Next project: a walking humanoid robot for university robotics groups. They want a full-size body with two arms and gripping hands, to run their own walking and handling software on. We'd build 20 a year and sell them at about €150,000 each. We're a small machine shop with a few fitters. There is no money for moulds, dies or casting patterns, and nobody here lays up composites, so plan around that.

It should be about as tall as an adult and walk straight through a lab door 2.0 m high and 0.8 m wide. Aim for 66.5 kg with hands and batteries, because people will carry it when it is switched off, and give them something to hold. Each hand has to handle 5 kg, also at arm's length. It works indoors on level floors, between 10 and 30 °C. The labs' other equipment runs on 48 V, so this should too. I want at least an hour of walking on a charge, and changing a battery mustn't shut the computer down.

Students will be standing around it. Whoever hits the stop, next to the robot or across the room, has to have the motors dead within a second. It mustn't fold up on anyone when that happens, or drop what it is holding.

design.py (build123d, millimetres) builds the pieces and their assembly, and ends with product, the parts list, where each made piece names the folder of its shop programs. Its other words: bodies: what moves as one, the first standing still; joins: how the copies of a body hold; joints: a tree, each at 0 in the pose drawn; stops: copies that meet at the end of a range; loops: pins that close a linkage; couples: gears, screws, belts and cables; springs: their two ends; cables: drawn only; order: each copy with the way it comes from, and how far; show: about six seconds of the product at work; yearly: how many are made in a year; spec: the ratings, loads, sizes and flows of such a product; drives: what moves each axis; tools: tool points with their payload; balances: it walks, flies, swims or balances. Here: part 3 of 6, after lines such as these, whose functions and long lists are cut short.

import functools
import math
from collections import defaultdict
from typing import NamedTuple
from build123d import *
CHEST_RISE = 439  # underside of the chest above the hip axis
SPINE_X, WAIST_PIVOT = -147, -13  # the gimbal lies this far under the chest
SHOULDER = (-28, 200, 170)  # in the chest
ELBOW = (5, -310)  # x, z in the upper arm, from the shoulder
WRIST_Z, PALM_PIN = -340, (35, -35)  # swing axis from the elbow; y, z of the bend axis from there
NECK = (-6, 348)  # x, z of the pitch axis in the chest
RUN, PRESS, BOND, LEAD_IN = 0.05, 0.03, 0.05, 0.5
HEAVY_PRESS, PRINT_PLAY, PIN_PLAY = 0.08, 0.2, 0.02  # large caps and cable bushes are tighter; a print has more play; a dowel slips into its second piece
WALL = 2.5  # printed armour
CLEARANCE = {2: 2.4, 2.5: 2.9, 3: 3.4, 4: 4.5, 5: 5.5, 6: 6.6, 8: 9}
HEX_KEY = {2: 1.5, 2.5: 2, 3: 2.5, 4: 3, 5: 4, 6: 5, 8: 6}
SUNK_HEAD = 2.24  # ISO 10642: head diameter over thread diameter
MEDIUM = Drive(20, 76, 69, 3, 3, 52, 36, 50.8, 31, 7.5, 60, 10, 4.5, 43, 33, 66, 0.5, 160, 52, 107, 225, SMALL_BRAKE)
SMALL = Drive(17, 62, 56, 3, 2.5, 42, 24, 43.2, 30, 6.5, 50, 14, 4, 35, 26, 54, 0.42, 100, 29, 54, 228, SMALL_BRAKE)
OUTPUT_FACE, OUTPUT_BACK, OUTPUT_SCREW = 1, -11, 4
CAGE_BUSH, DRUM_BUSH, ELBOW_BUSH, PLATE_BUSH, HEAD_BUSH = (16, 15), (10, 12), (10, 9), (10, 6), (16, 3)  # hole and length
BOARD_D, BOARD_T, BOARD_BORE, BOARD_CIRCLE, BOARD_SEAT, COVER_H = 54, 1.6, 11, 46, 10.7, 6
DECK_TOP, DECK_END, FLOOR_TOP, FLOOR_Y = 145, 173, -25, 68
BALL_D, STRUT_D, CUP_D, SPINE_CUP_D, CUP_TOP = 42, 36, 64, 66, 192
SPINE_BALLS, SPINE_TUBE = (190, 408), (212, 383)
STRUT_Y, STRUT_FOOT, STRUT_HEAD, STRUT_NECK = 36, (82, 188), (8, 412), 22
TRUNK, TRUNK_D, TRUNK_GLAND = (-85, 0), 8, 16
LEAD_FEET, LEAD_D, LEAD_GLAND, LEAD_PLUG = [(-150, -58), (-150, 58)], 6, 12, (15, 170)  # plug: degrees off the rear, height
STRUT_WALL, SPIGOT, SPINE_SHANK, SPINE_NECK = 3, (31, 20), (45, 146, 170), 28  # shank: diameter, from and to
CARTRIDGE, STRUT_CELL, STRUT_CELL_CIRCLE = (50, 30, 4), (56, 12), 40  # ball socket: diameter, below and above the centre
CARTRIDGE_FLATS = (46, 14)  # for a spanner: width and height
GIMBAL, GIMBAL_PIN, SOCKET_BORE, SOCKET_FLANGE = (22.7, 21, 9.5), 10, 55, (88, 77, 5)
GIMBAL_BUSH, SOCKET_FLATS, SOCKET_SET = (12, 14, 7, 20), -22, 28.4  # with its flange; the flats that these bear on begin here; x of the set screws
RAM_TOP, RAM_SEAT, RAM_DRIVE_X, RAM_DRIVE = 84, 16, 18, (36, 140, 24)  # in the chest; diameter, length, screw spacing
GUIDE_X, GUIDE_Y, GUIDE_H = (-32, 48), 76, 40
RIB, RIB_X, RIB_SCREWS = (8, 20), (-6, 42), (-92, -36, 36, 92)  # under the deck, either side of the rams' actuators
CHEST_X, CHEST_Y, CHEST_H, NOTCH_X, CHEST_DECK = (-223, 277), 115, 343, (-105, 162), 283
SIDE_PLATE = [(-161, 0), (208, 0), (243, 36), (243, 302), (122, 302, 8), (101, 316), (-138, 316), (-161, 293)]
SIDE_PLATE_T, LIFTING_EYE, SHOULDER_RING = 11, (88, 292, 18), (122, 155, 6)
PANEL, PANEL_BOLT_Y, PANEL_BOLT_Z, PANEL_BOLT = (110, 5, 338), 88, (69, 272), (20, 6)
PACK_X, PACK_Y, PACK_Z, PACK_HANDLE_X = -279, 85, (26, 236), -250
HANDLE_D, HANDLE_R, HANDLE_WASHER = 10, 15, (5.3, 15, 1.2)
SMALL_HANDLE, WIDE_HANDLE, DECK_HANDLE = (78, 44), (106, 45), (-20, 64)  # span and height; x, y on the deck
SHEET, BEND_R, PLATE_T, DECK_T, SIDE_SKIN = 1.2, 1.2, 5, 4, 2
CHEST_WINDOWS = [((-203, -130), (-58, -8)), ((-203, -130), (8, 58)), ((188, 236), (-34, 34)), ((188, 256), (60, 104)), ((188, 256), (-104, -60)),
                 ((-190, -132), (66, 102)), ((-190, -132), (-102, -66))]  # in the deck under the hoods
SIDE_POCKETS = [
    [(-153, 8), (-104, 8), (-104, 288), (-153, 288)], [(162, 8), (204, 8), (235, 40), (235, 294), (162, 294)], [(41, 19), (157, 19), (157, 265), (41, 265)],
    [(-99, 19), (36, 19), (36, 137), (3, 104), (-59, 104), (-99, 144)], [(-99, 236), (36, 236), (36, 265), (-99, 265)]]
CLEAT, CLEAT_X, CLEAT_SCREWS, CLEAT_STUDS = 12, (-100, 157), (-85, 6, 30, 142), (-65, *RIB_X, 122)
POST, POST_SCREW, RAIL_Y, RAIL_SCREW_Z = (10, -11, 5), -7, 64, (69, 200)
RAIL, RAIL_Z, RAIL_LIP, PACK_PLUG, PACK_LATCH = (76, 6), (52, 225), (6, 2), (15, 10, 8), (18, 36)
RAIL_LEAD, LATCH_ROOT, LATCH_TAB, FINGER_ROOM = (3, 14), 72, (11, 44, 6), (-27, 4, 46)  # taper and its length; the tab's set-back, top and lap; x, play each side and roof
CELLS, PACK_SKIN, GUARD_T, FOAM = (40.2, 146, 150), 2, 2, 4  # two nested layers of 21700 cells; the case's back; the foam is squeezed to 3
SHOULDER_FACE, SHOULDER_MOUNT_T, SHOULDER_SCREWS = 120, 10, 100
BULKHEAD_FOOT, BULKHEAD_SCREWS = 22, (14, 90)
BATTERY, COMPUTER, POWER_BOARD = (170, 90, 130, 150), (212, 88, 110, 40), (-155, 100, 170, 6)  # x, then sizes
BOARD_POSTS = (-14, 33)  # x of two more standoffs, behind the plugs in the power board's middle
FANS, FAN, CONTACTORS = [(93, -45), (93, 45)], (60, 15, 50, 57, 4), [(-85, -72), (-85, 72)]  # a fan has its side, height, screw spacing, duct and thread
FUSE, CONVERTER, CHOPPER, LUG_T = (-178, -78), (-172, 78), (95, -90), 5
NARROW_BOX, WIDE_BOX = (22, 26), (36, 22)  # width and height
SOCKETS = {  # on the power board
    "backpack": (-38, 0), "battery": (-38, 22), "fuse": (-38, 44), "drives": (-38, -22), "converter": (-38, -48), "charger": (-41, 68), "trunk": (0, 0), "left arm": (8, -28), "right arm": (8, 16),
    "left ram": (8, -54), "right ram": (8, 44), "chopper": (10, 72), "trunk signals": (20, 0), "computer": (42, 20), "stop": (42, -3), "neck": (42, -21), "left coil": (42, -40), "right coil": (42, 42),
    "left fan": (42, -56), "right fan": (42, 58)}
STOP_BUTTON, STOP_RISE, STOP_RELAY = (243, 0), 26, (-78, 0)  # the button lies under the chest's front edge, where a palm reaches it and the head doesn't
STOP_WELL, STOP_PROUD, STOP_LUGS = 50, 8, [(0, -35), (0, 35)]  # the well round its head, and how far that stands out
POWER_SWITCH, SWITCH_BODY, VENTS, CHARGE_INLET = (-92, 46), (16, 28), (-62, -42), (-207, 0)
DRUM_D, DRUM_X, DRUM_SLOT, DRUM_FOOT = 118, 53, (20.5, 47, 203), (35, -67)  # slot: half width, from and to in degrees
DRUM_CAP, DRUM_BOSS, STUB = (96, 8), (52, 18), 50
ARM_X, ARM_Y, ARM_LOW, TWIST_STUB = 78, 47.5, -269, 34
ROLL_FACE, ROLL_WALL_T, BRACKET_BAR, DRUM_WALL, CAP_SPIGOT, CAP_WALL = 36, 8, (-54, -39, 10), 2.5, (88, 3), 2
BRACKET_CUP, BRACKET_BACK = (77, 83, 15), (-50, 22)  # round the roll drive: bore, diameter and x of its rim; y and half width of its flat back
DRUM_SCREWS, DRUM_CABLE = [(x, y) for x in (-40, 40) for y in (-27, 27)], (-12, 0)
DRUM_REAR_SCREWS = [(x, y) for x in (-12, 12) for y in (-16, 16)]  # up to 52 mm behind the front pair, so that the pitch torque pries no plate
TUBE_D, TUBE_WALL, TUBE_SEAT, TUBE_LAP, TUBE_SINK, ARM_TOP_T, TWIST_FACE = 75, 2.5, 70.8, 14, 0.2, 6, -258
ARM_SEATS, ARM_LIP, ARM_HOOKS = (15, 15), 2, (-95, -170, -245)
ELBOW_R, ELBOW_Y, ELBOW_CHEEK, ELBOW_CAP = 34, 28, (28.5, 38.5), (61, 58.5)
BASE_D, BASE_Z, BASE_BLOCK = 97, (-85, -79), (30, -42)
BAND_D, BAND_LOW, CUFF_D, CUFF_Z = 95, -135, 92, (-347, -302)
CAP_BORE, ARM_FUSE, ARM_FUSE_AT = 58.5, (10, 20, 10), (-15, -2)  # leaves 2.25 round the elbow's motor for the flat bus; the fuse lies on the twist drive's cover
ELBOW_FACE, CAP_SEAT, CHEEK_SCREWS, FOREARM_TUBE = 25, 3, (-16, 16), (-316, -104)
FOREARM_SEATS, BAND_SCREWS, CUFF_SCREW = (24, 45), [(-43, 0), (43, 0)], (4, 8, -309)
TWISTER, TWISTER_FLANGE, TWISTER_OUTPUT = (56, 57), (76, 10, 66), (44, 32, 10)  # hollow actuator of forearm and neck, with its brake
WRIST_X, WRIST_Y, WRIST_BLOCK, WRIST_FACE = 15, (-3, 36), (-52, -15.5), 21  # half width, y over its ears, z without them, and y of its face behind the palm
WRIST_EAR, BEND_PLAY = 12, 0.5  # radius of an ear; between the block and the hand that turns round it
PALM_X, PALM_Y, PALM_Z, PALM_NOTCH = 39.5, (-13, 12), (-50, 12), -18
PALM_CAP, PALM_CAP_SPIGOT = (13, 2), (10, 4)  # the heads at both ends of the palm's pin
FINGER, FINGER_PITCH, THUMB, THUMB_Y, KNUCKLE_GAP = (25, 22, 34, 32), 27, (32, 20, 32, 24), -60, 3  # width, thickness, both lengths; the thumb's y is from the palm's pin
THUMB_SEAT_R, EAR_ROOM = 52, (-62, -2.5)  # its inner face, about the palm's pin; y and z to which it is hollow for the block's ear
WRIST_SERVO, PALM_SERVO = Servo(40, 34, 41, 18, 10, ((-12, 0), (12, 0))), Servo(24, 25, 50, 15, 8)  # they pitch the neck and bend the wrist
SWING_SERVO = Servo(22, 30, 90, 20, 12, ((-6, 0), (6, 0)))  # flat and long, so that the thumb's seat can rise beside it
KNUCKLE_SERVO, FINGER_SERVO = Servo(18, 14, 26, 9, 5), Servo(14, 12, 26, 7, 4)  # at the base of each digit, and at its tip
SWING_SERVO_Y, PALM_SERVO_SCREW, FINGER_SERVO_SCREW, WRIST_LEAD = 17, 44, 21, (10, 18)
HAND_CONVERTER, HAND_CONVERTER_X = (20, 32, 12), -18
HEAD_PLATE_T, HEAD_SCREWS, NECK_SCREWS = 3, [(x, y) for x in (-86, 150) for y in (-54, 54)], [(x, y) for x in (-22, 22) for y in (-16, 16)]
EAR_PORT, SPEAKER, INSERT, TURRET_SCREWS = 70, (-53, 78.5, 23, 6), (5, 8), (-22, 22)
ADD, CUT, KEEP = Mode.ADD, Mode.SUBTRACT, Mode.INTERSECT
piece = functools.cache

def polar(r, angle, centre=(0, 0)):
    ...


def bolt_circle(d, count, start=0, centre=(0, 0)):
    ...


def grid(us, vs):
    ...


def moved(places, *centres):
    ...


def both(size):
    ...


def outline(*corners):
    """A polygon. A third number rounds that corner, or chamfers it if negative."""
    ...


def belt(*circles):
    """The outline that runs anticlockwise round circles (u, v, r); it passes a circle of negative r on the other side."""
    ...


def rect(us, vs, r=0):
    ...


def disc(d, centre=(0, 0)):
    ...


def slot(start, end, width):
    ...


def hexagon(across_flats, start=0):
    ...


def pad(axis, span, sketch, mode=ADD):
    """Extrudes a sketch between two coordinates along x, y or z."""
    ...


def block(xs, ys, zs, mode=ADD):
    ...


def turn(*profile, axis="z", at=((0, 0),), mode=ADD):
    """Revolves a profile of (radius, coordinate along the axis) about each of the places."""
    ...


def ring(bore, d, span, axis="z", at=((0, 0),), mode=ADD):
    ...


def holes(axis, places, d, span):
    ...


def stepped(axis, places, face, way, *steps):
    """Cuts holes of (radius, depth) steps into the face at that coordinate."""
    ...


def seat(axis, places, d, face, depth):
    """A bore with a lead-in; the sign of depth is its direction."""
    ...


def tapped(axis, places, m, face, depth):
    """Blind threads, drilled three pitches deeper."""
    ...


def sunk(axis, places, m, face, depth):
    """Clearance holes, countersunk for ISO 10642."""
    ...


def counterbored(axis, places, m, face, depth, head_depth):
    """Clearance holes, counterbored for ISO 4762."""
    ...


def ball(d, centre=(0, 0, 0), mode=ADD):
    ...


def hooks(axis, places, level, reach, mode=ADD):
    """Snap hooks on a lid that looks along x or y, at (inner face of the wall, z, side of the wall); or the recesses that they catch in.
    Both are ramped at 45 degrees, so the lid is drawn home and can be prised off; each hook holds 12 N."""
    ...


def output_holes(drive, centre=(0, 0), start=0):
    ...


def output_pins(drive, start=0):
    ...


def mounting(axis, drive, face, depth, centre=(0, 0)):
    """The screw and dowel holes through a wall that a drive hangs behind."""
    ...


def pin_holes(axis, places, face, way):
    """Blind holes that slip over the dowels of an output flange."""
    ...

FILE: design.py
@piece
def make_spine_socket():
    """The gimbal's flanged bushes lie between two flats in it."""
    low, (flange, circle, thick), flat = SPINE_BALLS[1] - CHEST_RISE, SOCKET_FLANGE, GIMBAL[0] + 1 + RUN
    room = (disc(SOCKET_BORE - 0.4) & rect(both(flat), both(SOCKET_BORE))).face()
    with BuildPart() as socket:
        turn((SOCKET_BORE / 2, low, -LEAD_IN), (SPINE_CUP_D / 2, low, -2), (SPINE_CUP_D / 2, PLATE_T), (flange / 2, PLATE_T), (flange / 2, PLATE_T + thick, -0.5), (0, PLATE_T + thick),
             (0, SOCKET_FLATS), (SOCKET_BORE / 2, SOCKET_FLATS))
        pad("z", (SOCKET_FLATS, PLATE_T), room.fillet_2d(6.5, room.vertices()), CUT)
        holes("x", [(0, WAIST_PIVOT)], GIMBAL_BUSH[0] - PRESS, both(SPINE_CUP_D / 2))
        holes("z", grid(both(SOCKET_SET), [0]), 4, (WAIST_PIVOT + 2, PLATE_T + thick))
        holes("z", bolt_circle(circle, 4, 45), CLEARANCE[5], (PLATE_T, PLATE_T + thick))
        holes("z", bolt_circle(circle, 2), 3 + PIN_PLAY, (PLATE_T, PLATE_T + thick))
    return socket.part


@piece
def make_strut_cup():
    """Guards the load cell and the ball joint; the cell's plug looks along -x."""
    bore, lip = (STRUT_CELL[0] - HEAVY_PRESS) / 2, CARTRIDGE[0] / 2 + 0.5
    with BuildPart() as cup:
        turn((bore, DECK_TOP, -LEAD_IN), (CUP_D / 2, DECK_TOP), (CUP_D / 2, CUP_TOP, -2), (lip, CUP_TOP), (lip, CUP_TOP - 4), (bore, CUP_TOP - 4))
        holes("x", [(0, LEAD_PLUG[1])], 8, (-CUP_D / 2, 0))
    return cup.part


@piece
def make_ram():
    """The strut's ball socket is bonded in under its web, and the actuator's rod stands on it."""
    low, bore, r = STRUT_HEAD[1] - CHEST_RISE - CARTRIDGE[2], (CARTRIDGE[0] + BOND) / 2, CUP_D / 2 - RUN
    shoulder, web = low + CARTRIDGE[1] + CARTRIDGE[2], RAM_SEAT - 12
    with BuildPart() as ram:
        turn((bore, low, -LEAD_IN), (r, low, -2), (r, RAM_TOP, -1), (r - WALL, RAM_TOP), (r - WALL, RAM_SEAT), (0, RAM_SEAT), (0, web), (bore - 3, web), (bore - 3, shoulder), (bore, shoulder))
        holes("z", [(RAM_DRIVE_X - STRUT_HEAD[0], 0)], 10, (web, RAM_SEAT))
    return ram.part


RAMS = grid([STRUT_HEAD[0]], both(STRUT_Y))
GUIDE_SCREWS = grid((GUIDE_X[0] + 8, GUIDE_X[1] - 8), both(GUIDE_Y - 8))


@piece
def make_ram_guide():
    with BuildPart() as guide:
        pad("z", (0, GUIDE_H), rect(GUIDE_X, both(GUIDE_Y), 6))
        for x in GUIDE_X:
            holes("z", [(x, 0)], 36, (0, GUIDE_H))
        seat("z", RAMS, CUP_D, 0, GUIDE_H)
        holes("z", GUIDE_SCREWS, CLEARANCE[5], (0, GUIDE_H))
    return guide.part


@piece
def make_ball_socket():
    d, below, above = CARTRIDGE
    with BuildPart() as socket:
        turn((0, -below), (d / 2, -below, -LEAD_IN), (d / 2, above), (0, above))
        ball(BALL_D + 0.1, mode=CUT)
        holes("z", [(0, 0)], 8, (-below, 0))
        for side in both(1):
            block(both(d), (side * CARTRIDGE_FLATS[0] / 2, side * d), (-below, CARTRIDGE_FLATS[1] - below), CUT)
    return socket.part


@piece
def make_ball_stud():
    spigot = SPIGOT[0] / 2
    with BuildPart() as stud:
        ball(BALL_D)
        turn((0, 0), (11, 0), (11, STRUT_NECK), (spigot, STRUT_NECK), (spigot, STRUT_NECK + SPIGOT[1], -1), (0, STRUT_NECK + SPIGOT[1]))
    return stud.part


@piece
def make_strut_load_cell():
    d, height = STRUT_CELL
    with BuildPart() as cell:
        turn((0, 0), (d / 2, 0), (d / 2, height, -LEAD_IN), (10, height), (10, height + 1), (4, height + 1), (4, height + 9), (0, height + 9))
        counterbored("z", bolt_circle(STRUT_CELL_CIRCLE, 3), 5, height, -height, 6)
    return cell.part


@piece
def make_lead_plug():
    with BuildPart() as plug:
        turn((0, -4), (4, -4), (4, 0), (6, 0), (6, 12), (4.5, 17), (0, 17))
    return plug.part


@piece
def make_gland(thread, cable):
    with BuildPart() as gland:
        pad("z", (0, 3.5), hexagon(thread + 3))
        turn((cable / 2, -8), (thread / 2, -8), (thread / 2, 3.5), (thread / 2 + 1, 3.5), (thread / 2 + 1, 14, 3), (cable / 2, 14))
        holes("z", [(0, 0)], cable + 0.2, (-8, 14))
    return gland.part


@piece
def make_ram_actuator_case():
    d, length, spacing = RAM_DRIVE
    with BuildPart() as case:
        turn((0, 0), (d / 2, 0), (d / 2, -length, -2), (7.05, -length), (7.05, -20), (0, -20))
        holes("z", grid(both(spacing / 2), [0]), 5, (-14, 0))
    return case.part


@piece
def make_ram_actuator_rod():
    with BuildPart() as rod:
        turn((0, -12), (5, -12), (5, 0), (7, 0), (7, 190), (0, 190))
    return rod.part


# ---------------------------------------------------------------- Chest
INSIDE_X = (CHEST_X[0] + SHEET, CHEST_X[1] - 2 * SHEET)  # between the hoods
DECK_UNDER = CHEST_DECK - DECK_T
POSTS = [(INSIDE_X[0] + POST[0] / 2, y) for y in both(RAIL_Y)] + [(INSIDE_X[1] - POST[0] / 2, y) for y in both(PANEL_BOLT_Y)]
POST_ENDS = [(x, y + math.copysign(1, y) * POST_SCREW) for x, y in POSTS]
CLEAT_ENDS = grid(CLEAT_STUDS, both(CHEST_Y - CLEAT / 2))
BULKHEAD_HOLES = grid((NOTCH_X[0] - BULKHEAD_SCREWS[0], NOTCH_X[1] + BULKHEAD_SCREWS[0]), both(BULKHEAD_SCREWS[1]))
SOCKET_SCREWS, SOCKET_PINS = bolt_circle(SOCKET_FLANGE[1], 4, 45, (SPINE_X, 0)), bolt_circle(SOCKET_FLANGE[1], 2, 0, (SPINE_X, 0))
RAM_DRIVE_SCREWS = grid([RAM_DRIVE_X + u for u in both(RAM_DRIVE[2] / 2)], both(STRUT_Y))
DECK_HANDLE_SCREWS = grid([DECK_HANDLE[0] + u for u in both(WIDE_HANDLE[0] / 2)], both(DECK_HANDLE[1]))
BOARD_SCREWS = grid(both(POWER_BOARD[1] / 2 - 5), both(POWER_BOARD[2] / 2 - 5)) + grid(BOARD_POSTS, [0])
FAN_SCREWS, FOOT_LUGS = [(-FAN[2] / 2, -FAN[2] / 2), (FAN[2] / 2, FAN[2] / 2)], [(-26, 0), (26, 0)]


def box_screws(box):
    return grid(both(box[1] / 2 - 10), both(box[2] / 2 - 10))


def chest_outline():
    """Floor and deck: narrower where the hoods wrap round them."""
    (rear, front), (start, end), narrow = (INSIDE_X[0] + 0.2, INSIDE_X[1] - 0.2), (NOTCH_X[0] + 0.3, NOTCH_X[1] - 0.3), CHEST_Y - SHEET - 0.2
    half = [(front, narrow, 3), (end, narrow), (end, CHEST_Y), (start, CHEST_Y), (start, narrow), (rear, narrow, 3)]
    return outline(*half, *[(c[0], -c[1], *c[2:]) for c in reversed(half)])


@piece
def make_chest_floor():
    span = (0, PLATE_T)
    with BuildPart() as floor:
        pad("z", span, chest_outline())
        holes("z", [(SPINE_X, 0)], SPINE_CUP_D + 0.3, span)
        holes("z", RAMS, CUP_D + 1, span)
        holes("z", [TRUNK], TRUNK_GLAND, span)
        holes("z", [CHARGE_INLET], SWITCH_BODY[0], span)
        holes("z", [STOP_BUTTON], STOP_WELL, span)
        holes("z", SOCKET_SCREWS + GUIDE_SCREWS, 5, span)
        holes("z", SOCKET_PINS, 3 - PRESS, span)
        holes("z", moved(FAN_SCREWS, *FANS) + moved(FOOT_LUGS, *CONTACTORS, FUSE, CONVERTER, CHOPPER) + moved(STOP_LUGS, STOP_BUTTON), 4, span)
        sunk("z", CLEAT_ENDS + POST_ENDS + moved(box_screws(BATTERY), (BATTERY[0], 0)), 4, 0, PLATE_T)
        for x, y in FANS:  # grilles
            for u, half in ((-18, 14), (-6, 23), (6, 23), (18, 14)):
                pad("z", span, slot((x + u, y - half), (x + u, y + half), 6), CUT)
        for x in VENTS:
            pad("z", span, slot((x, -40), (x, 40), 6), CUT)
    return floor.part


NECK_CABLE = (-20, 0)
DECK_CABLES = [*moved([NECK_CABLE], (NECK[0], 0)), STOP_RELAY]
RELAY_SCREWS = moved([(v, u) for u, v in FOOT_LUGS], STOP_RELAY)


@piece
def make_chest_deck():
    span = (DECK_UNDER, CHEST_DECK)
    with BuildPart() as deck:
        pad("z", span, chest_outline())
        sunk("z", CLEAT_ENDS + POST_ENDS + grid(RIB_X, RIB_SCREWS) + moved(box_screws(COMPUTER), (COMPUTER[0], 0)), 4, CHEST_DECK, -DECK_T)
        sunk("z", RAM_DRIVE_SCREWS, 5, CHEST_DECK, -DECK_T)
        holes("z", DECK_HANDLE_SCREWS, CLEARANCE[5], span)
        sunk("z", moved(NECK_SCREWS, (NECK[0], 0)), 4, DECK_UNDER, DECK_T)
        holes("z", BULKHEAD_HOLES + RELAY_SCREWS, 4, span)
        holes("z", moved(BOARD_SCREWS, (POWER_BOARD[0], 0)), 3, span)
        holes("z", DECK_CABLES, PLATE_BUSH[0], span)
        holes("z", [POWER_SWITCH], SWITCH_BODY[0], span)
        for xs, ys in CHEST_WINDOWS:
            pad("z", span, rect(xs, ys, 10), CUT)
    return deck.part


@piece
def make_deck_rib():
    """Leads the push of the rams' actuators out to the cleats."""
    with BuildPart() as rib:
        block(both(RIB[0] / 2), both(CHEST_Y - CLEAT - 0.5), (DECK_UNDER - RIB[1], DECK_UNDER))
        tapped("z", grid([0], RIB_SCREWS), 4, DECK_UNDER, -10)
    return rib.part


@piece
def make_left_side_plate():
    outer, shoulder = CHEST_Y + SIDE_PLATE_T, SHOULDER[::2]
    with BuildPart() as plate:
        pad("y", (CHEST_Y, outer), outline(*SIDE_PLATE))
        chamfer(plate.faces().sort_by(Axis.Y)[-1].edges(), 2)
        holes("y", [LIFTING_EYE[:2]], LIFTING_EYE[2], (CHEST_Y, outer))
        holes("y", [shoulder], MEDIUM.od + 1, (CHEST_Y, outer))
        holes("y", [shoulder], SHOULDER_RING[0], (SHOULDER_FACE, outer))
        holes("y", bolt_circle(SHOULDER_SCREWS, 6, 0, shoulder), CLEARANCE[4], (CHEST_Y, SHOULDER_FACE))
        tapped("y", grid(CLEAT_SCREWS, (PLATE_T + CLEAT / 2, DECK_UNDER - CLEAT / 2)), 4, CHEST_Y, 6)
        for corners in SIDE_POCKETS:
            pad("y", (CHEST_Y, outer - SIDE_SKIN), outline(*[(*corner, 11) for corner in corners]), CUT)
    return plate.part


@piece
def make_right_side_plate():
    with BuildPart() as plate:
        add(mirror(make_left_side_plate(), Plane.XZ, mode=Mode.PRIVATE))
    return plate.part


@piece
def make_cleat():
    half = CLEAT / 2
    with BuildPart() as cleat:
        block(CLEAT_X, both(half), both(half))
        sunk("y", grid(CLEAT_SCREWS, [0]), 4, -half, CLEAT)
        holes("z", grid(CLEAT_STUDS, [0]), 4, both(half))
    return cleat.part


@piece
def make_chest_post():
    with BuildPart() as post:
        block(both(POST[0] / 2), POST[1:], (PLATE_T, DECK_UNDER))
        holes("x", grid([0], {*PANEL_BOLT_Z, *RAIL_SCREW_Z}), 5, both(POST[0] / 2))
        tapped("z", [(0, POST_SCREW)], 4, PLATE_T, 13.5)
        tapped("z", [(0, POST_SCREW)], 4, DECK_UNDER, -13.5)
    return post.part


def hood(depth):
    """A tray of sheet whose outer face lies on x = 0; the top and both sides are folded toward +x."""
    bend, inner = BEND_R + SHEET, CHEST_Y - SHEET
    pad("z", (0, CHEST_H - bend), outline((depth, -CHEST_Y), (0, -CHEST_Y, bend), (0, CHEST_Y, bend), (depth, CHEST_Y), (depth, inner), (SHEET, inner, BEND_R), (SHEET, -inner, BEND_R), (depth, -inner)))
    pad("y", both(CHEST_Y - bend), outline((0, CHEST_H - 2 * bend), (0, CHEST_H, bend), (depth, CHEST_H), (depth, CHEST_H - SHEET), (SHEET, CHEST_H - SHEET, BEND_R), (SHEET, CHEST_H - 2 * bend)))
    block((bend + 1, depth), both(CHEST_Y), (CHEST_H - SHEET, CHEST_H))
    for side in both(1):
        block((bend + 1, depth), (side * inner, side * CHEST_Y), (0, CHEST_H - SHEET - 0.3))


REAR_HOOD, FRONT_HOOD = NOTCH_X[0] - CHEST_X[0], CHEST_X[1] - SHEET - NOTCH_X[1]
PACK_CABLE = (0, RAIL_Z[1] - PACK_PLUG[1] / 2)


@piece
def make_rear_hood():
    with BuildPart() as cover:
        hood(REAR_HOOD)
        holes("x", grid(both(RAIL_Y), RAIL_SCREW_Z), CLEARANCE[5], (0, SHEET))
        holes("x", [PACK_CABLE], 16, (0, SHEET))
    return cover.part


@piece
def make_front_hood():
    with BuildPart() as cover:
        hood(FRONT_HOOD)
        holes("x", grid(both(PANEL_BOLT_Y), PANEL_BOLT_Z), CLEARANCE[5], (0, SHEET))
        pad("x", (0, SHEET), rect(both(76), (24, CHEST_H - 23), 10), CUT)  # the way to battery and computer
    return cover.part


@piece
def make_front_panel():
    with BuildPart() as panel:
        pad("x", (0, SHEET), rect(both(PANEL[0]), PANEL[1:], 3))
        holes("x", grid(both(PANEL_BOLT_Y), PANEL_BOLT_Z), CLEARANCE[5], (0, SHEET))
    return panel.part


@piece
def make_panel_bolt():
    d, height = PANEL_BOLT
    with BuildPart() as bolt:
        turn((0, -12), (2.5, -12), (2.5, 0), (d / 2, 0), (d / 2, height, 2), (0, height))
        pad("z", (height - 3, height), hexagon(HEX_KEY[5]), CUT)
    return bolt.part


BULKHEAD_Y, BULKHEAD_H = CHEST_Y - SHEET - 0.2, CHEST_H - SHEET - 0.2 - CHEST_DECK


@piece
def make_bulkhead():
    """Closes a hood toward the neck; its foot lies under the hood."""
    with BuildPart() as wall:
        pad("y", both(BULKHEAD_Y), outline((BULKHEAD_FOOT, 0), (0, 0, BEND_R + SHEET), (0, BULKHEAD_H), (SHEET, BULKHEAD_H), (SHEET, SHEET, BEND_R), (BULKHEAD_FOOT, SHEET)))
        holes("z", grid(BULKHEAD_SCREWS[:1], both(BULKHEAD_SCREWS[1])), CLEARANCE[4], (0, SHEET))
    return wall.part


@piece
def make_handle(size):
    span, height = size
    with BuildPart() as handle:
        with BuildLine(Plane.YZ) as path:
            FilletPolyline((-span / 2, HANDLE_WASHER[2]), (-span / 2, height), (span / 2, height), (span / 2, HANDLE_WASHER[2]), radius=HANDLE_R)
        sweep(Pos(0, -span / 2, HANDLE_WASHER[2]) * disc(HANDLE_D), path.line)
        tapped("z", grid([0], both(span / 2)), 5, HANDLE_WASHER[2], 12)
    return handle.part


# ---------------------------------------------------------------- Backpack; x = 0 is the back of the chest
PACK_DEPTH = CHEST_X[0] - PACK_X
PACK_ROOM = ((PACK_SKIN - PACK_DEPTH, -RAIL[1] - 0.3 - WALL), both(PACK_Y - WALL), (PACK_Z[0], PACK_Z[1] - 6))
PACK_HANDLE_SCREWS = grid([PACK_HANDLE_X - CHEST_X[0]], both(SMALL_HANDLE[0] / 2))


def t_slot(half, flare, level, way):
    """Seen from behind: an outline whose width changes by `flare` each side toward its end at that level."""
    far, bend = level + way * (RAIL_Z[1] - (RAIL_Z[0] if way < 0 else level)), level + way * RAIL_LEAD[1]
    return outline((half, far), (-half, far), (-half, bend), (-half - flare, level), (half + flare, level), (half, bend))


@piece
def make_pack_rail():
    """Its top is tapered, so that the pack finds it."""
    half, thick = RAIL
    with BuildPart() as rail:
        pad("x", (-thick, RAIL_LIP[1] - thick), t_slot(half, -RAIL_LEAD[0], RAIL_Z[1], -1))
        pad("x", (RAIL_LIP[1] - thick, 0), t_slot(half - RAIL_LIP[0], -RAIL_LEAD[0], RAIL_Z[1], -1))
        pad("x", (-thick, 0), rect(both(PACK_PLUG[0]), (RAIL_Z[1] - PACK_PLUG[1], RAIL_Z[1] + 10), 3.2), CUT)
        for ys in (both(14), (-55, -39), (39, 55)):  # the latch slides between these windows
            pad("x", (-thick, 0), rect(ys, (RAIL_Z[0] + 15, RAIL_Z[1] - 25), 6.5), CUT)
        sunk("x", grid(both(RAIL_Y), RAIL_SCREW_Z), 5, -thick, thick)
    return rail.part


FINGER_Y = (PACK_LATCH[0] - FINGER_ROOM[1], PACK_LATCH[1] + FINGER_ROOM[1])


@piece
def make_pack_case():
    """Its latch springs under the rail."""
    (half, thick), floor, low, (flare, lead) = RAIL, -RAIL[1] - 0.3, PACK_Z[0], RAIL_LEAD
    lip, (_, top, lap) = RAIL_LIP[1] - thick + 0.3, LATCH_TAB
    with BuildPart() as case:
        block((-PACK_DEPTH, -0.2), both(PACK_Y), PACK_Z)
        fillet(case.edges().filter_by(Axis.Z).group_by(Axis.X)[0], 3)
        block(*PACK_ROOM, CUT)
        pad("x", (floor, 0), t_slot(half - RAIL_LIP[0] + 0.3, flare, low, 1), CUT)  # T-slot for the rail, flared at its mouth
        pad("x", (floor, lip), t_slot(half + 0.3, flare, low, 1), CUT)
        pad("y", both(half + 0.3 + flare), outline((lip, low), (lip + flare - 0.3, low), (lip, low + lead)), CUT)
        block((floor - WALL, 0), both(PACK_PLUG[0]), (RAIL_Z[1], RAIL_Z[1] + PACK_PLUG[2] + 1), CUT)  # for the socket
        for y, side in zip(PACK_LATCH, both(1)):
            block((floor - WALL, floor), (y, y + side * 1.5), (low, LATCH_ROOT), CUT)
        block((floor - WALL, floor), FINGER_Y, (low, top), CUT)
        block((floor - WALL, floor - WALL / 2), PACK_LATCH, (top, top + lap), CUT)
        pad("y", PACK_LATCH, outline((floor, RAIL_Z[0] - 0.2), (floor + 1.1, RAIL_Z[0] - 0.2), (floor + 1.1, RAIL_Z[0] - 1.5), (floor, RAIL_Z[0] - 6)))
        sunk("z", PACK_HANDLE_SCREWS, 5, PACK_ROOM[2][1], 6)
    return case.part


POCKET_TOP, CELL_SEAT, CELL_BACK = FINGER_ROOM[2] + 2, LATCH_ROOT, PACK_ROOM[0][1] - CELLS[0]
GUARD_Z, GUARD_DEPTH = (CELL_SEAT, PACK_ROOM[2][1] - 7), PACK_ROOM[0][1] - PACK_ROOM[0][0] - 0.1


@piece
def make_latch_tab():
    """Bonded to the latch once the cells are in. A finger reaches up behind its ribs and draws the latch back 3.5 mm, with 4.5 N."""
    (back, top, lap), floor, low = LATCH_TAB, -RAIL[1] - 0.3, PACK_Z[0] + 1
    face = floor - back
    with BuildPart() as tab:
        pad("y", PACK_LATCH, outline((floor, top), (face - WALL, top, 2), (face - WALL, low), (face, low), (face, top - WALL, 1), (floor, top - WALL)))
        block((floor - WALL, floor - WALL / 2), PACK_LATCH, (top, top + lap - 0.2))
        ring(0, 1.6, PACK_LATCH, "y", grid([face], (low + 2, low + 5, low + 8)))
    return tab.part


@piece
def make_pack_lid():
    """A pocket in it takes the latch's tab and a finger."""
    (xs, (_, half), (low, _)), (deep, _, roof) = PACK_ROOM, FINGER_ROOM
    front = xs[1] - 0.1
    with BuildPart() as lid:
        block((xs[0] + 0.1, front), both(half - 0.1), (low, low + 4))
        block((deep - 2, front), (FINGER_Y[0] - 2, FINGER_Y[1] + 2), (low, POCKET_TOP))
        for y in (0, *both(half - 20)):
            block((xs[0] + 0.1, front), (y - 1, y + 1), (low, CELL_SEAT))
        block((deep, front), FINGER_Y, (low, roof), CUT)
        block((front - 2.5, front), FINGER_Y, (low, POCKET_TOP), CUT)
    return lid.part


@piece
def make_pack_cells():
    with BuildPart() as cells:
        pad("z", (CELL_SEAT, CELL_SEAT + CELLS[2]), rect((CELL_BACK, PACK_ROOM[0][1]), both(CELLS[1] / 2), 3))
    return cells.part


@piece
def make_pack_guard():
    """A channel round the cells, with its back on x = 0. Its legs stand over the rail's edges, so a fall goes past the cells
    into the chest's posts, which bend at about 8 kN."""
    outer, inner = RAIL[0], RAIL[0] - GUARD_T
    with BuildPart() as guard:
        pad("z", GUARD_Z, outline((GUARD_DEPTH, -outer), (0, -outer, 2 * GUARD_T), (0, outer, 2 * GUARD_T), (GUARD_DEPTH, outer),
                                  (GUARD_DEPTH, inner), (GUARD_T, inner, GUARD_T), (GUARD_T, -inner, GUARD_T), (GUARD_DEPTH, -inner)))
    return guard.part


@piece
def make_pack_foam():
    """Lies in the guard, and presses the cells forward."""
    with BuildPart() as foam:
        pad("x", (0, FOAM), rect(both(CELLS[1] / 2 - 3), (CELL_SEAT + 2, CELL_SEAT + CELLS[2] - 2), 3))
    return foam.part


@piece
def make_pack_plug():
    half, height, blade = PACK_PLUG
    with BuildPart() as plug:
        pad("x", (-RAIL[1], 0), outline((-half, -height, 3.2), (half, -height, 3.2), (half, 0), (-half, 0)))
        for y in both(7):
            block((-4, -3), (y - 3, y + 3), (0, blade - 1))
    return plug.part


@piece
def make_pack_socket():
    half, _, blade = PACK_PLUG
    with BuildPart() as socket:
        block((-RAIL[1] - 0.3, -0.8), both(half), (0, blade + 1))
        for y in both(7):
            block((-4, -3), (y - 3.2, y + 3.2), (0, blade), CUT)
    return socket.part


@piece
def make_battery():
    _, length, width, height = BATTERY
    with BuildPart() as battery:
        pad("z", (0, height), rect(both(length / 2), both(width / 2), 5))
        block((-length / 2, 20 - length / 2), both(20), (height, height + 12))  # socket
        holes("z", box_screws(BATTERY), 4, (0, 12))
    return battery.part


@piece
def make_computer():
    _, length, width, height = COMPUTER
    with BuildPart() as computer:
        pad("z", (-height, 0), rect(both(length / 2), both(width / 2), 4))
        for k in range(-4, 5):  # fins
            block(both(length / 2), (10 * k - 3, 10 * k + 3), (-height, 12 - height), CUT)
        holes("z", box_screws(COMPUTER), 4, (-14, 0))
    return computer.part


@piece
def make_power_board():
    _, length, width, _ = POWER_BOARD
    with BuildPart() as board:
        pad("z", (0, BOARD_T), rect(both(length / 2), both(width / 2), 3))
        holes("z", BOARD_SCREWS, 3.2, (0, BOARD_T))
        holes("z", [SOCKETS["fuse"], SOCKETS["drives"]], 4.3, (0, BOARD_T))  # under the M4 terminals
    return board.part


@piece
def make_standoff():
    height = POWER_BOARD[3]
    with BuildPart() as standoff:
        pad("z", (0, height), hexagon(5.5))
        ring(0, 3, (-DECK_T, 0))
        holes("z", [(0, 0)], 3, (1, height))
    return standoff.part


def foot_plate(width, m=4):
    pad("z", (0, LUG_T), rect(both(FOOT_LUGS[1][0] + 6), both(width / 2), 5))
    holes("z", FOOT_LUGS, CLEARANCE[m], (0, LUG_T))


@piece
def make_contactor():
    with BuildPart() as contactor:
        foot_plate(16)
        turn((0, 0), (20, 0), (20, 48, 2), (0, 48))
        ring(0, 8, (48, 58), at=grid(both(10), [0]))
    return contactor.part


@piece
def make_lugged_box(width, height):
    """The outside of the fuse holder, the converter and the brake chopper."""
    with BuildPart() as unit:
        foot_plate(width)
        pad("z", (LUG_T, height), rect(both(20), both(width / 2), 3))
    return unit.part


@piece
def make_stop_relay():
    """Its two plugs look down through the deck."""
    with BuildPart() as relay:
        add(make_lugged_box(*WIDE_BOX))
        holes("z", [(0, 0)], 13, (0, 6))
    return relay.part


@piece
def make_charge_inlet():
    """Its contacts lie sunk in its face, and diodes keep them dead."""
    with BuildPart() as inlet:
        add(make_power_switch())
        holes("z", [(0, 0)], 11, (-6, 2))
    return inlet.part


@piece
def make_power_switch():
    d, length = SWITCH_BODY
    with BuildPart() as switch:
        turn((0, -length), (d / 2 - 1, -length), (d / 2 - 1, -10), (d / 2, -10), (d / 2, 0), (d / 2 + 1, 0), (d / 2 + 1, 1.5, -0.7), (0, 1.5))
    return switch.part


@piece
def make_fan(size):
    """It blows toward -z, past its struts."""
    side, height, spacing, duct, m = size
    with BuildPart() as fan:
        pad("z", (0, height), rect(both(side / 2), both(side / 2), m))
        holes("z", [(0, 0)], duct, (0, height))
        holes("z", grid(both(spacing / 2), both(spacing / 2)), m + 0.3, (0, height))
        ring(0, side / 2 - 1, (0, height - 1))
        for arm in bolt_circle(duct + 0.4, 3):
            pad("z", (0, 2.4), slot((0, 0), arm, side / 30))
        for k in range(7):
            pad("z", (4, height - 2), slot(polar(side / 4 - 2, k * 360 / 7), polar(duct / 2 - 2, k * 360 / 7 + 25), 1.5))
    return fan.part


STOP_FACE = STOP_RISE - STOP_PROUD


@piece
def make_stop_well():
    """Holds the stop button over its hole in the chest's floor."""
    with BuildPart() as well:
        pad("z", (PLATE_T, PLATE_T + LUG_T), slot(*STOP_LUGS, 14))
        ring(22.3, STOP_WELL + 2 * WALL, (PLATE_T, STOP_FACE + DECK_T))
        holes("z", [(0, 0)], STOP_WELL, (PLATE_T, STOP_FACE))
        holes("z", STOP_LUGS, CLEARANCE[4], (PLATE_T, PLATE_T + LUG_T))
    return well.part


@piece
def make_stop_button():
    with BuildPart() as button:
        turn((0, -20), (11, -20), (11, 0), (14.75, 0), (14.75, 11), (9, 11), (9, 14), (20, 14, 1), (20, STOP_RISE, 8), (0, STOP_RISE))
    return button.part


@piece
def make_stop_contacts():
    """The fixing ring, with two contact blocks behind it."""
    with BuildPart() as contacts:
        block(both(14.75), both(14.75), (-20, 0))
        block(both(10), both(19), (-42, -20))
        holes("z", [(0, 0)], 22, (-16, 0))
    return contacts.part


# ---------------------------------------------------------------- Shoulder
@piece
def make_shoulder_mount():
    """The dark disc inside the bright ring; the pitch drive hangs behind it."""
    thick = SHOULDER_MOUNT_T
    with BuildPart() as mount:
        turn((MEDIUM.output_d / 2 + 0.5, 0, -LEAD_IN), ((SHOULDER_RING[0] - RUN) / 2, 0, -LEAD_IN), ((SHOULDER_RING[0] - RUN) / 2, thick, -LEAD_IN), (MEDIUM.output_d / 2 + 0.5, thick))
        mounting("z", MEDIUM, thick, -thick)
        tapped("z", bolt_circle(SHOULDER_SCREWS, 6), 4, 0, 6.2)
    return mount.part


@piece
def make_shoulder_ring():
    bore, d, thick = SHOULDER_RING
    with BuildPart() as trim:
        turn((bore / 2, 0), (d / 2, 0), (d / 2, thick, -2), (bore / 2, thick, -1))
    return trim.part


STUB_Y = (SHOULDER_FACE + OUTPUT_FACE - SHOULDER[1], -DRUM_D / 2 - 1.5)


def four_of_six(drive):
    """The output screws that clear a bar across the flange."""
    return [p for p in output_holes(drive) if abs(p[1]) > 1]

@piece
def make_shoulder_bracket():
    """Reaches from the pitch drive through the drum's slot, and carries the roll drive in a cup, whose rim spreads the arm's moment over all six screws."""
    (outer, inner, half), wall, neck = BRACKET_BAR, (ROLL_FACE, ROLL_FACE + ROLL_WALL_T), DRUM_SLOT[0] - 0.5
    (bore, d, rim), (back, wing) = BRACKET_CUP, BRACKET_BACK
    with BuildPart() as bracket:
        ring(0, STUB, STUB_Y, "y")
        pad("z", both(half), outline((-neck, STUB_Y[1]), (neck, STUB_Y[1]), (neck, outer), (wall[1], outer), (wall[1], inner), (-neck, inner)))
        pad("x", (rim, wall[1]), belt((0, 0, d / 2), (back, wing, 0), (back, -wing, 0)))
        holes("x", [(0, 0)], bore, (rim, wall[0]))
        holes("x", [(0, 0)], MEDIUM.output_d + 1, wall)
        mounting("x", MEDIUM, wall[1], -ROLL_WALL_T)
        sunk("y", four_of_six(MEDIUM), OUTPUT_SCREW, STUB_Y[1], STUB_Y[0] - STUB_Y[1])
        pin_holes("y", output_pins(MEDIUM), STUB_Y[0], 1)
        holes("y", [(0, 0)], 10, (STUB_Y[0], inner))  # cable way
        pad("x", (-neck, 0), slot((outer + 2, 0), (inner, 0), 8), CUT)
    return bracket.part


def drum_cup(open_end, closed_end, wall):
    """Part of the drum, with its share of the foot."""
    way, (half, low) = math.copysign(1, closed_end), DRUM_FOOT
    section = (disc(DRUM_D) + rect(both(half), (low, 0))).face()
    pad("x", (open_end, closed_end), section.fillet_2d(8.5, [v for v in section.vertices() if low + 1 < v.Y < -half]))  # fillets
    holes("x", [(0, 0)], DRUM_D - 2 * DRUM_WALL, (open_end, closed_end - way * wall))
    holes("x", [(0, 0)], CAP_SPIGOT[0], (closed_end - way * CAP_SPIGOT[1], closed_end))
    tapped("z", [p for p in DRUM_SCREWS if p[0] * way > 0], 5, low, 12.5)


@piece
def make_drum():
    half, start, end = DRUM_SLOT
    face, floor = ROLL_FACE + OUTPUT_FACE, DRUM_X - CAP_SPIGOT[1]
    with BuildPart() as drum:
        drum_cup(-half, DRUM_X, DRUM_X - ROLL_FACE - ROLL_WALL_T - 1)
        ring(0, MEDIUM.output_d - 2, (face, floor), "x")
        pad("x", both(half), outline((0, 0), *[polar(DRUM_D, start + (end - start) * k / 2) for k in (0, 0.5, 1, 1.5, 2)]), CUT)
        sunk("x", output_holes(MEDIUM), OUTPUT_SCREW, floor, face - floor)
        pin_holes("x", output_pins(MEDIUM), face, 1)
        holes("x", [(0, 0)], 20, (face, floor))
        holes("z", [DRUM_CABLE], DRUM_BUSH[0], (DRUM_FOOT[1], 0))
        holes("z", DRUM_REAR_SCREWS, 5, (DRUM_FOOT[1], 0))
    return drum.part


@piece
def make_drum_end():
    with BuildPart() as drum:
        drum_cup(-DRUM_SLOT[0], -DRUM_X, 6)
        holes("x", [(0, 0)], CAP_SPIGOT[0] - 8, (-DRUM_X, -DRUM_SLOT[0]))  # under the cap
    return drum.part


@piece
def make_drum_cap():
    spigot, (d, thick), (boss, height) = (CAP_SPIGOT[0] + HEAVY_PRESS) / 2, DRUM_CAP, DRUM_BOSS
    with BuildPart() as cap:
        turn((spigot - 2.5, 0.2 - CAP_SPIGOT[1]), (spigot, 0.2 - CAP_SPIGOT[1], -LEAD_IN), (spigot, 0), (d / 2, 0), (d / 2, thick, -2), (boss / 2, thick), (boss / 2, height, -2), (0, height),
             (0, height - CAP_WALL), (boss / 2 - CAP_WALL, height - CAP_WALL), (boss / 2 - CAP_WALL, thick - CAP_WALL), (spigot - 2.5, thick - CAP_WALL))
    return cap.part


# ---------------------------------------------------------------- Upper arm
TUBE_BORE, TUBE_PLUG = TUBE_D - 2 * TUBE_WALL, TUBE_SEAT - RUN
ARM_TUBE = (TWIST_FACE, DRUM_FOOT[1] - ARM_TOP_T)
ARM_LID, ARM_FLOOR = WALL - ARM_X, (ARM_LOW, ARM_LOW + WALL - 0.3)
ARM_HOOK_PLACES = [(side * (ARM_Y - WALL), z, side) for side in both(1) for z in ARM_HOOKS]


def radial_holes(cut, level, centre=0):
    """Four holes round a tube or its plug, at that height; `cut` makes each from its axis, place, face and way."""
    for way in both(1):
        cut("x", [(0, level)], centre - way * TUBE_D / 2, way)
        cut("y", [(centre, level)], -way * TUBE_D / 2, way)


def radial_threads(level, centre=0):
    radial_holes(lambda axis, place, face, way: holes(axis, place, 3, (face, face + way * 12)), level, centre)


def limb_tube(span, levels, seats):
    """Drawn tube, bored at both ends as far as its plugs reach."""
    rim, r, (low, top) = SUNK_HEAD * 1.5 + 1 + TUBE_SINK, CLEARANCE[3] / 2, span
    for d, (start, end), mode in ((TUBE_D, span, ADD), (TUBE_BORE, span, CUT), (TUBE_SEAT, (low, low + seats[0]), CUT), (TUBE_SEAT, (top - seats[1], top), CUT)):
        with Locations(Pos(0, 0, start) * Rot(0, 0, 45)):
            Cylinder(d / 2, end - start, align=(Align.CENTER, Align.CENTER, Align.MIN), mode=mode)
    for level in levels:  # countersunk for M3
        radial_holes(lambda axis, place, face, way: stepped(axis, place, face - way, way, (rim, 0), (r, rim - r), (r, 5)), level)


ARM_TUBE_SCREWS = (ARM_TUBE[0] + TUBE_LAP / 2, ARM_TUBE[1] - TUBE_LAP / 2)


@piece
def make_arm_top():
    """The top of the arm's box: the drum stands on it and the arm tube hangs from it."""
    top, inset = DRUM_FOOT[1], WALL + 0.2
    with BuildPart() as plate:
        block(both(ARM_X - inset), both(ARM_Y - inset), (ARM_TUBE[1], top))
        for side in both(1):  # the shell's lips slide in these rebates
            block(both(ARM_X), (side * (ARM_Y - inset - ARM_LIP), side * ARM_Y), (top - ARM_LIP, top), CUT)
        ring(TUBE_BORE - 10, TUBE_PLUG, (ARM_TUBE[1] - TUBE_LAP, ARM_TUBE[1]), at=[(ELBOW[0], 0)])
        pad("z", (ARM_TUBE[1], top), slot(DRUM_CABLE, (-DRUM_CABLE[0], 0), 18), CUT)
        sunk("z", DRUM_SCREWS + DRUM_REAR_SCREWS, 5, ARM_TUBE[1], ARM_TOP_T)
        radial_threads(ARM_TUBE_SCREWS[1], ELBOW[0])
    return plate.part


@piece
def make_arm_tube():
    with BuildPart() as tube:
        limb_tube(ARM_TUBE, ARM_TUBE_SCREWS, ARM_SEATS)
    return tube.part


@piece
def make_twist_plug():
    """Holds the twist drive in the arm tube."""
    low, bore, spigot, top = ARM_LOW + WALL, SMALL.output_d / 2 + 0.5, TUBE_PLUG / 2, TWIST_FACE + TUBE_LAP
    with BuildPart() as plug:
        turn((bore, low), (TUBE_D / 2, low, -0.5), (TUBE_D / 2, TWIST_FACE), (spigot, TWIST_FACE), (spigot, top, -LEAD_IN), (SMALL.od / 2 + 0.1, top, -LEAD_IN), (SMALL.od / 2 + 0.1, TWIST_FACE), (bore, TWIST_FACE))
        mounting("z", SMALL, low, TWIST_FACE - low)
        radial_threads(ARM_TUBE_SCREWS[0])
    return plug.part


@piece
def make_arm_fuse():
    """Guards the thinner bus from the elbow down."""
    width, length, height = ARM_FUSE
    with BuildPart() as holder:
        pad("z", (0, height), rect(both(width / 2), both(length / 2), 2))
    return holder.part


@piece
def make_arm_shell():
    """Slides over the spar from the front, and hangs on the arm's top by two lips."""
    top, axis, inner = DRUM_FOOT[1], (ELBOW[0], 0), ARM_Y - WALL
    with BuildPart() as shell:
        pad("z", (ARM_LOW, top), outline((ARM_LID, -ARM_Y), (ARM_X, -ARM_Y, -1), (ARM_X, ARM_Y, -1), (ARM_LID, ARM_Y)))
        block((ARM_LID, ARM_X - WALL), both(inner), (ARM_FLOOR[1], top - ARM_LIP), CUT)
        block((ARM_LID, ARM_X - WALL), both(inner - ARM_LIP), (top - ARM_LIP, top), CUT)
        pad("z", ARM_FLOOR, slot(axis, (-ARM_X, 0), TWIST_STUB + 1), CUT)
        pad("z", (ARM_FLOOR[1], TWIST_FACE), (disc(TUBE_D + 5, axis) - disc(TUBE_D + 0.4, axis)) & rect((axis[0], ARM_X), both(ARM_Y)))  # cradles the spar
        hooks("x", ARM_HOOK_PLACES, ARM_LID, 1, CUT)
    return shell.part


@piece
def make_arm_lid():
    """The back of the arm; its tongue closes the slot in the shell's floor."""
    axis = (ELBOW[0], 0)
    with BuildPart() as lid:
        pad("z", (ARM_LOW, DRUM_FOOT[1]), outline((ARM_LID, ARM_Y), (-ARM_X, ARM_Y, -1), (-ARM_X, -ARM_Y, -1), (ARM_LID, -ARM_Y)))
        pad("z", ARM_FLOOR, rect((ARM_LID, axis[0] - 8), both(TWIST_STUB / 2 + 0.3)) - disc(TWIST_STUB + 1, axis))
        hooks("x", ARM_HOOK_PLACES, ARM_LID, 1)
    return lid.part


# ---------------------------------------------------------------- Elbow
@piece
def make_elbow_barrel():
    top, ridge, bore = TWIST_FACE - OUTPUT_FACE - ELBOW[1], ELBOW_R + 1, SMALL.od + 0.1
    with BuildPart() as barrel:
        pad("y", both(ELBOW_Y), belt((0, 0, ELBOW_R), (TWIST_STUB / 2 + 1, ridge, 0), (-TWIST_STUB / 2 - 1, ridge, 0)))  # flat top
        ring(0, TWIST_STUB, (ridge, top))
        seat("y", [(0, 0)], bore, -ELBOW_Y, ELBOW_Y + ELBOW_FACE)
        holes("y", [(0, 0)], SMALL.output_d + 1, (ELBOW_FACE, ELBOW_Y))
        holes("y", [(0, 27.5)], 12, (-ELBOW_Y, 6))  # the flat cable lies here
        mounting("y", SMALL, ELBOW_Y, ELBOW_FACE - ELBOW_Y)
        counterbored("z", four_of_six(SMALL), OUTPUT_SCREW, -ELBOW_R, top + ELBOW_R, ELBOW_R + top - 12)
        pin_holes("z", output_pins(SMALL), top, -1)
        holes("z", [(0, 0)], 10, (0, top))
    return barrel.part


def elbow_cheek():
    pad("y", ELBOW_CHEEK, belt((0, 0, ELBOW_R), (-ELBOW_Y, BASE_Z[1], 0), (ELBOW_Y, BASE_Z[1], 0)))
    holes("y", [(0, 0)], ELBOW_CAP[0], (ELBOW_CHEEK[1] - CAP_SEAT, ELBOW_CHEEK[1]))
    tapped("z", grid(CHEEK_SCREWS, [sum(ELBOW_CHEEK) / 2]), 5, BASE_Z[1], 12)


@piece
def make_elbow_drive_cheek():
    face, floor = ELBOW_FACE + OUTPUT_FACE, ELBOW_CHEEK[1] - CAP_SEAT
    with BuildPart() as cheek:
        elbow_cheek()
        ring(0, SMALL.output_d - 6, (face, floor), "y")
        sunk("y", output_holes(SMALL), OUTPUT_SCREW, floor, face - floor)
        pin_holes("y", output_pins(SMALL), face, 1)
        holes("y", [(0, 0)], ELBOW_BUSH[0], (face, floor))
        pad("y", (face, floor), slot((0, -22), (0, -25), 7), CUT)  # the cable crosses here and runs down the inner face
        pad("y", (face, ELBOW_CHEEK[0] + 5), slot((0, -22), (0, -58), 7), CUT)
    return cheek.part


@piece
def make_elbow_idle_cheek():
    with BuildPart() as cheek:
        elbow_cheek()
        holes("y", [(0, 0)], CAP_BORE, ELBOW_CHEEK)
    return cheek.part


@piece
def make_elbow_cap():
    r, height = (ELBOW_CAP[0] + HEAVY_PRESS) / 2, ELBOW_CAP[1] - ELBOW_CHEEK[1] + CAP_SEAT
    with BuildPart() as cap:
        turn((CAP_BORE / 2, 0), (r, 0, -0.3), (r, height, -1.2), (0, height), (0, height - 1.5), (CAP_BORE / 2, height - 1.5, -0.5))
    return cap.part


TWISTER_SCREWS, TWISTER_OUTPUT_SCREWS = bolt_circle(TWISTER_FLANGE[2], 4, 45), bolt_circle(TWISTER_OUTPUT[1], 6)
BASE_SCREWS = grid(CHEEK_SCREWS, both(sum(ELBOW_CHEEK) / 2))


@piece
def make_elbow_base():
    low, top = BASE_Z
    with BuildPart() as base:
        ring(0, BASE_D, BASE_Z)
        block(both(BASE_BLOCK[0]), both(ELBOW_CHEEK[0]), (top, BASE_BLOCK[1]))
        holes("z", [(0, 0)], 50, (low, BASE_BLOCK[1] - 3))
        holes("y", [(0, -58)], 16, (0, ELBOW_CHEEK[0]))  # cable way
        sunk("z", BASE_SCREWS, 5, low, top - low)
        sunk("z", BAND_SCREWS, 4, top, low - top)
        tapped("z", TWISTER_SCREWS, 4, low, 11)
    return base.part


# ---------------------------------------------------------------- Forearm
TWISTER_END = BASE_Z[0] - TWISTER[1]
FOREARM_SCREWS = (FOREARM_TUBE[0] + TUBE_LAP / 2, TWISTER_END + TUBE_LAP)


@piece
def make_twister_case():
    (d, length), (flange, thick, _) = TWISTER, TWISTER_FLANGE
    with BuildPart() as case:
        turn((7.1, 0), (flange / 2, 0), (flange / 2, thick, -LEAD_IN), (d / 2, thick), (d / 2, length - 1, -1), (TWISTER_OUTPUT[0] / 2 + 0.1, length - 1), (TWISTER_OUTPUT[0] / 2 + 0.1, length - 7),
             (TWISTER_OUTPUT[0] / 2 + 2, length - 9.1), (7.1, length - 9.1))
        holes("z", TWISTER_SCREWS, CLEARANCE[4], (0, thick))
    return case.part


@piece
def make_twister_output():
    length, (d, _, bore) = TWISTER[1], TWISTER_OUTPUT
    with BuildPart() as output:
        turn((bore / 2, 0.5), (7, 0.5), (7, length - 9), (d / 2 + 1.8, length - 9), (d / 2, length - 7), (d / 2, length), (bore / 2, length))
        holes("z", TWISTER_OUTPUT_SCREWS, 3, (length - 8, length))
    return output.part


@piece
def make_forearm_plug():
    r, low, top = TUBE_PLUG / 2, TWISTER_END - 6, TWISTER_END + 1.5 * TUBE_LAP
    with BuildPart() as plug:
        turn((8, low), (r, low, -1), (r, top, -LEAD_IN), (TWISTER[0] / 2 + 2, top), (TWISTER[0] / 2 + 2, TWISTER_END), (8, TWISTER_END))
        holes("z", TWISTER_OUTPUT_SCREWS, CLEARANCE[3], (low, TWISTER_END))
        radial_threads(FOREARM_SCREWS[1])
    return plug.part


@piece
def make_forearm_tube():
    with BuildPart() as tube:
        limb_tube(FOREARM_TUBE, FOREARM_SCREWS, FOREARM_SEATS)
    return tube.part


@piece
def make_forearm_band():
    bore = TWISTER_FLANGE[0] / 2 + PRINT_PLAY
    with BuildPart() as band:
        turn((bore, BASE_Z[0], -LEAD_IN), (BAND_D / 2, BASE_Z[0]), (BAND_D / 2, BAND_LOW, -2), (bore, BAND_LOW))
        ring(bore, BAND_D - 2 * WALL, (BAND_LOW + 4, BASE_Z[0] - TWISTER_FLANGE[1]), mode=CUT)
        holes("z", BAND_SCREWS, INSERT[0], (BASE_Z[0] - INSERT[1] - 0.5, BASE_Z[0]))
    return band.part


WRIST_CABLE, SWING_SERVO_SCREWS = (24, 11), [(0, SWING_SERVO_Y + u) for u, _ in SWING_SERVO.screws]
WRIST_PLUG_SEAT = FOREARM_TUBE[0] + FOREARM_SEATS[0] - 2  # z to which it fits the tube


@piece
def make_wrist_plug():
    r, floor = TUBE_PLUG / 2, WRIST_Z + SWING_SERVO.reach
    with BuildPart() as plug:
        turn((0, floor), (r - 3.5, floor), (r - 3.5, FOREARM_TUBE[0]), (r, FOREARM_TUBE[0]), (r, WRIST_PLUG_SEAT), (r - 1.5, WRIST_PLUG_SEAT + 1.5), (r - 1.5, floor + 6, -1), (0, floor + 6))
        holes("z", SWING_SERVO_SCREWS, CLEARANCE[4], (floor, floor + 6))
        holes("z", [WRIST_CABLE], PLATE_BUSH[0], (floor, floor + 6))
        radial_threads(FOREARM_SCREWS[0])
    return plug.part


@piece
def make_hand_converter():
    """Gives its heat to the wrist plug."""
    length, width, height = HAND_CONVERTER
    with BuildPart() as converter:
        pad("z", (0, height), rect(both(length / 2), both(width / 2), 2))
    return converter.part


@piece
def make_cuff():
    bore, (low, top) = TUBE_D / 2 + PRINT_PLAY, CUFF_Z
    with BuildPart() as cuff:
        turn((bore, top, -LEAD_IN), (CUFF_D / 2, top, -2), (CUFF_D / 2, low, -0.5), (CUFF_D / 2 - 2, low), (CUFF_D / 2 - 2, FOREARM_TUBE[0]), (bore, FOREARM_TUBE[0]))
        holes("y", [(0, CUFF_SCREW[2])], CUFF_SCREW[0], both(CUFF_D / 2))  # two set screws hold it on the tube
    return cuff.part


# ---------------------------------------------------------------- Hand
@piece
def make_servo_case(servo):
    half = servo.thick / 2
    with BuildPart() as case:
        pad("x", both(servo.width / 2), belt((0, 0, half), (half, servo.reach, 0), (-half, servo.reach, 0)))
        pad("z", (-half, servo.reach), rect(both(servo.width / 2), both(half), -servo.width / 20), KEEP)
        holes("x", [(0, 0)], servo.hub + 0.1, both(servo.width / 2))
        holes("x", [(0, 0)], servo.hub + 2.1, both(2.1))
        holes("z", servo.screws, 4, (servo.reach - 9, servo.reach))
        if servo == PALM_SERVO:
            holes("y", [(0, PALM_SERVO_SCREW)], 3, (-half, 7 - half))
        if servo in (KNUCKLE_SERVO, FINGER_SERVO):
            holes("y", [(0, FINGER_SERVO_SCREW)], 2, both(half))
    return case.part


@piece
def make_servo_hub(servo):
    with BuildPart() as hub:
        ring(0, servo.hub, both(servo.width / 2 + 0.15), "x")
        ring(0, servo.hub + 2, both(2), "x")
        pad("x", both(servo.width), hexagon(servo.hexagon + BOND), CUT)
    return hub.part


@piece
def make_hexagon_pin(across_flats, length):
    with BuildPart() as pin:
        pad("x", both(length / 2), hexagon(across_flats))
    return pin.part


def hexagon_hole(servo, span, axis="x", start=0, play=PRINT_PLAY):
    pad(axis, span, hexagon(servo.hexagon + play, start), CUT)


def servo_socket(servo, digit, place, face, wall):
    """The pocket for the case of a digit's servo, with a hole for its lead, and one for its screw from the wall at that y."""
    (x, y), half_x, half_y, axis = place, (servo.width + PRINT_PLAY) / 2, servo.thick / 2, face - first_axis(digit)
    block((x - half_x, x + half_x), (y - half_y, y + half_y + PRINT_PLAY), (face, axis + servo.reach), CUT)
    holes("z", [place], 4, (face, axis + servo.reach + 6))
    sunk("y", [(x, axis + FINGER_SERVO_SCREW)], 2, wall, y - wall)


def first_axis(digit):
    """How far a digit's first axis lies from the face that carries it."""
    return KNUCKLE_GAP + digit[1] / 2


@piece
def make_wrist_block():
    """Hangs on the swing servo's pin and holds the bend servo; the palm's cheeks and the thumb's seat turn round it."""
    (low, top), (pin_y, pin_z) = WRIST_BLOCK, PALM_PIN
    gap, radius, half = SWING_SERVO.width / 2 + 0.3, THUMB_SEAT_R - BEND_PLAY, PALM_SERVO.thick / 2
    back = pin_y - PALM_SERVO.reach
    with BuildPart() as wrist:
        pad("y", (pin_y - radius, WRIST_FACE), rect(both(WRIST_X), (low, top), -1))
        pad("x", both(WRIST_X), disc(2 * radius, PALM_PIN), KEEP)
        pad("y", WRIST_Y, belt((0, 0, WRIST_EAR), (-WRIST_EAR, pin_z + half, 0), (WRIST_EAR, pin_z + half, 0)))
        pad("z", (low, WRIST_EAR), disc(TUBE_D), KEEP)  # the cuff slides over it
        block(both(WRIST_X), (SWING_SERVO_Y - gap, SWING_SERVO_Y + gap), (top, WRIST_EAR), CUT)
        pad("x", both(WRIST_X), outline((WRIST_FACE, low + 23), (WRIST_FACE - 23, low), (WRIST_FACE, low)), CUT)  # clears the palm when it bends
        block(both(PALM_SERVO.width / 2 + 0.1), (pin_y - radius, WRIST_Y[1]), (pin_z - half, pin_z + half + 0.1), CUT)
        block(both(WRIST_X), (back - 1.2, back), (pin_z - 5, pin_z + 5))  # the servo stops on this bar
        hexagon_hole(SWING_SERVO, WRIST_Y, "y")
        sunk("z", [(0, pin_y - PALM_SERVO_SCREW)], 3, low, 5)
        holes("z", [WRIST_LEAD], 4, (pin_z, top))  # cable way
    return wrist.part


FINGERS, PALM_PIN_LENGTH = grid((-FINGER_PITCH, 0, FINGER_PITCH), [0]), 2 * (PALM_X - PALM_CAP_SPIGOT[1])
PALM_CHEEK_X = WRIST_X + BEND_PLAY  # the inner face of each cheek
THUMB_LEAD_X = PALM_CHEEK_X + 0.9
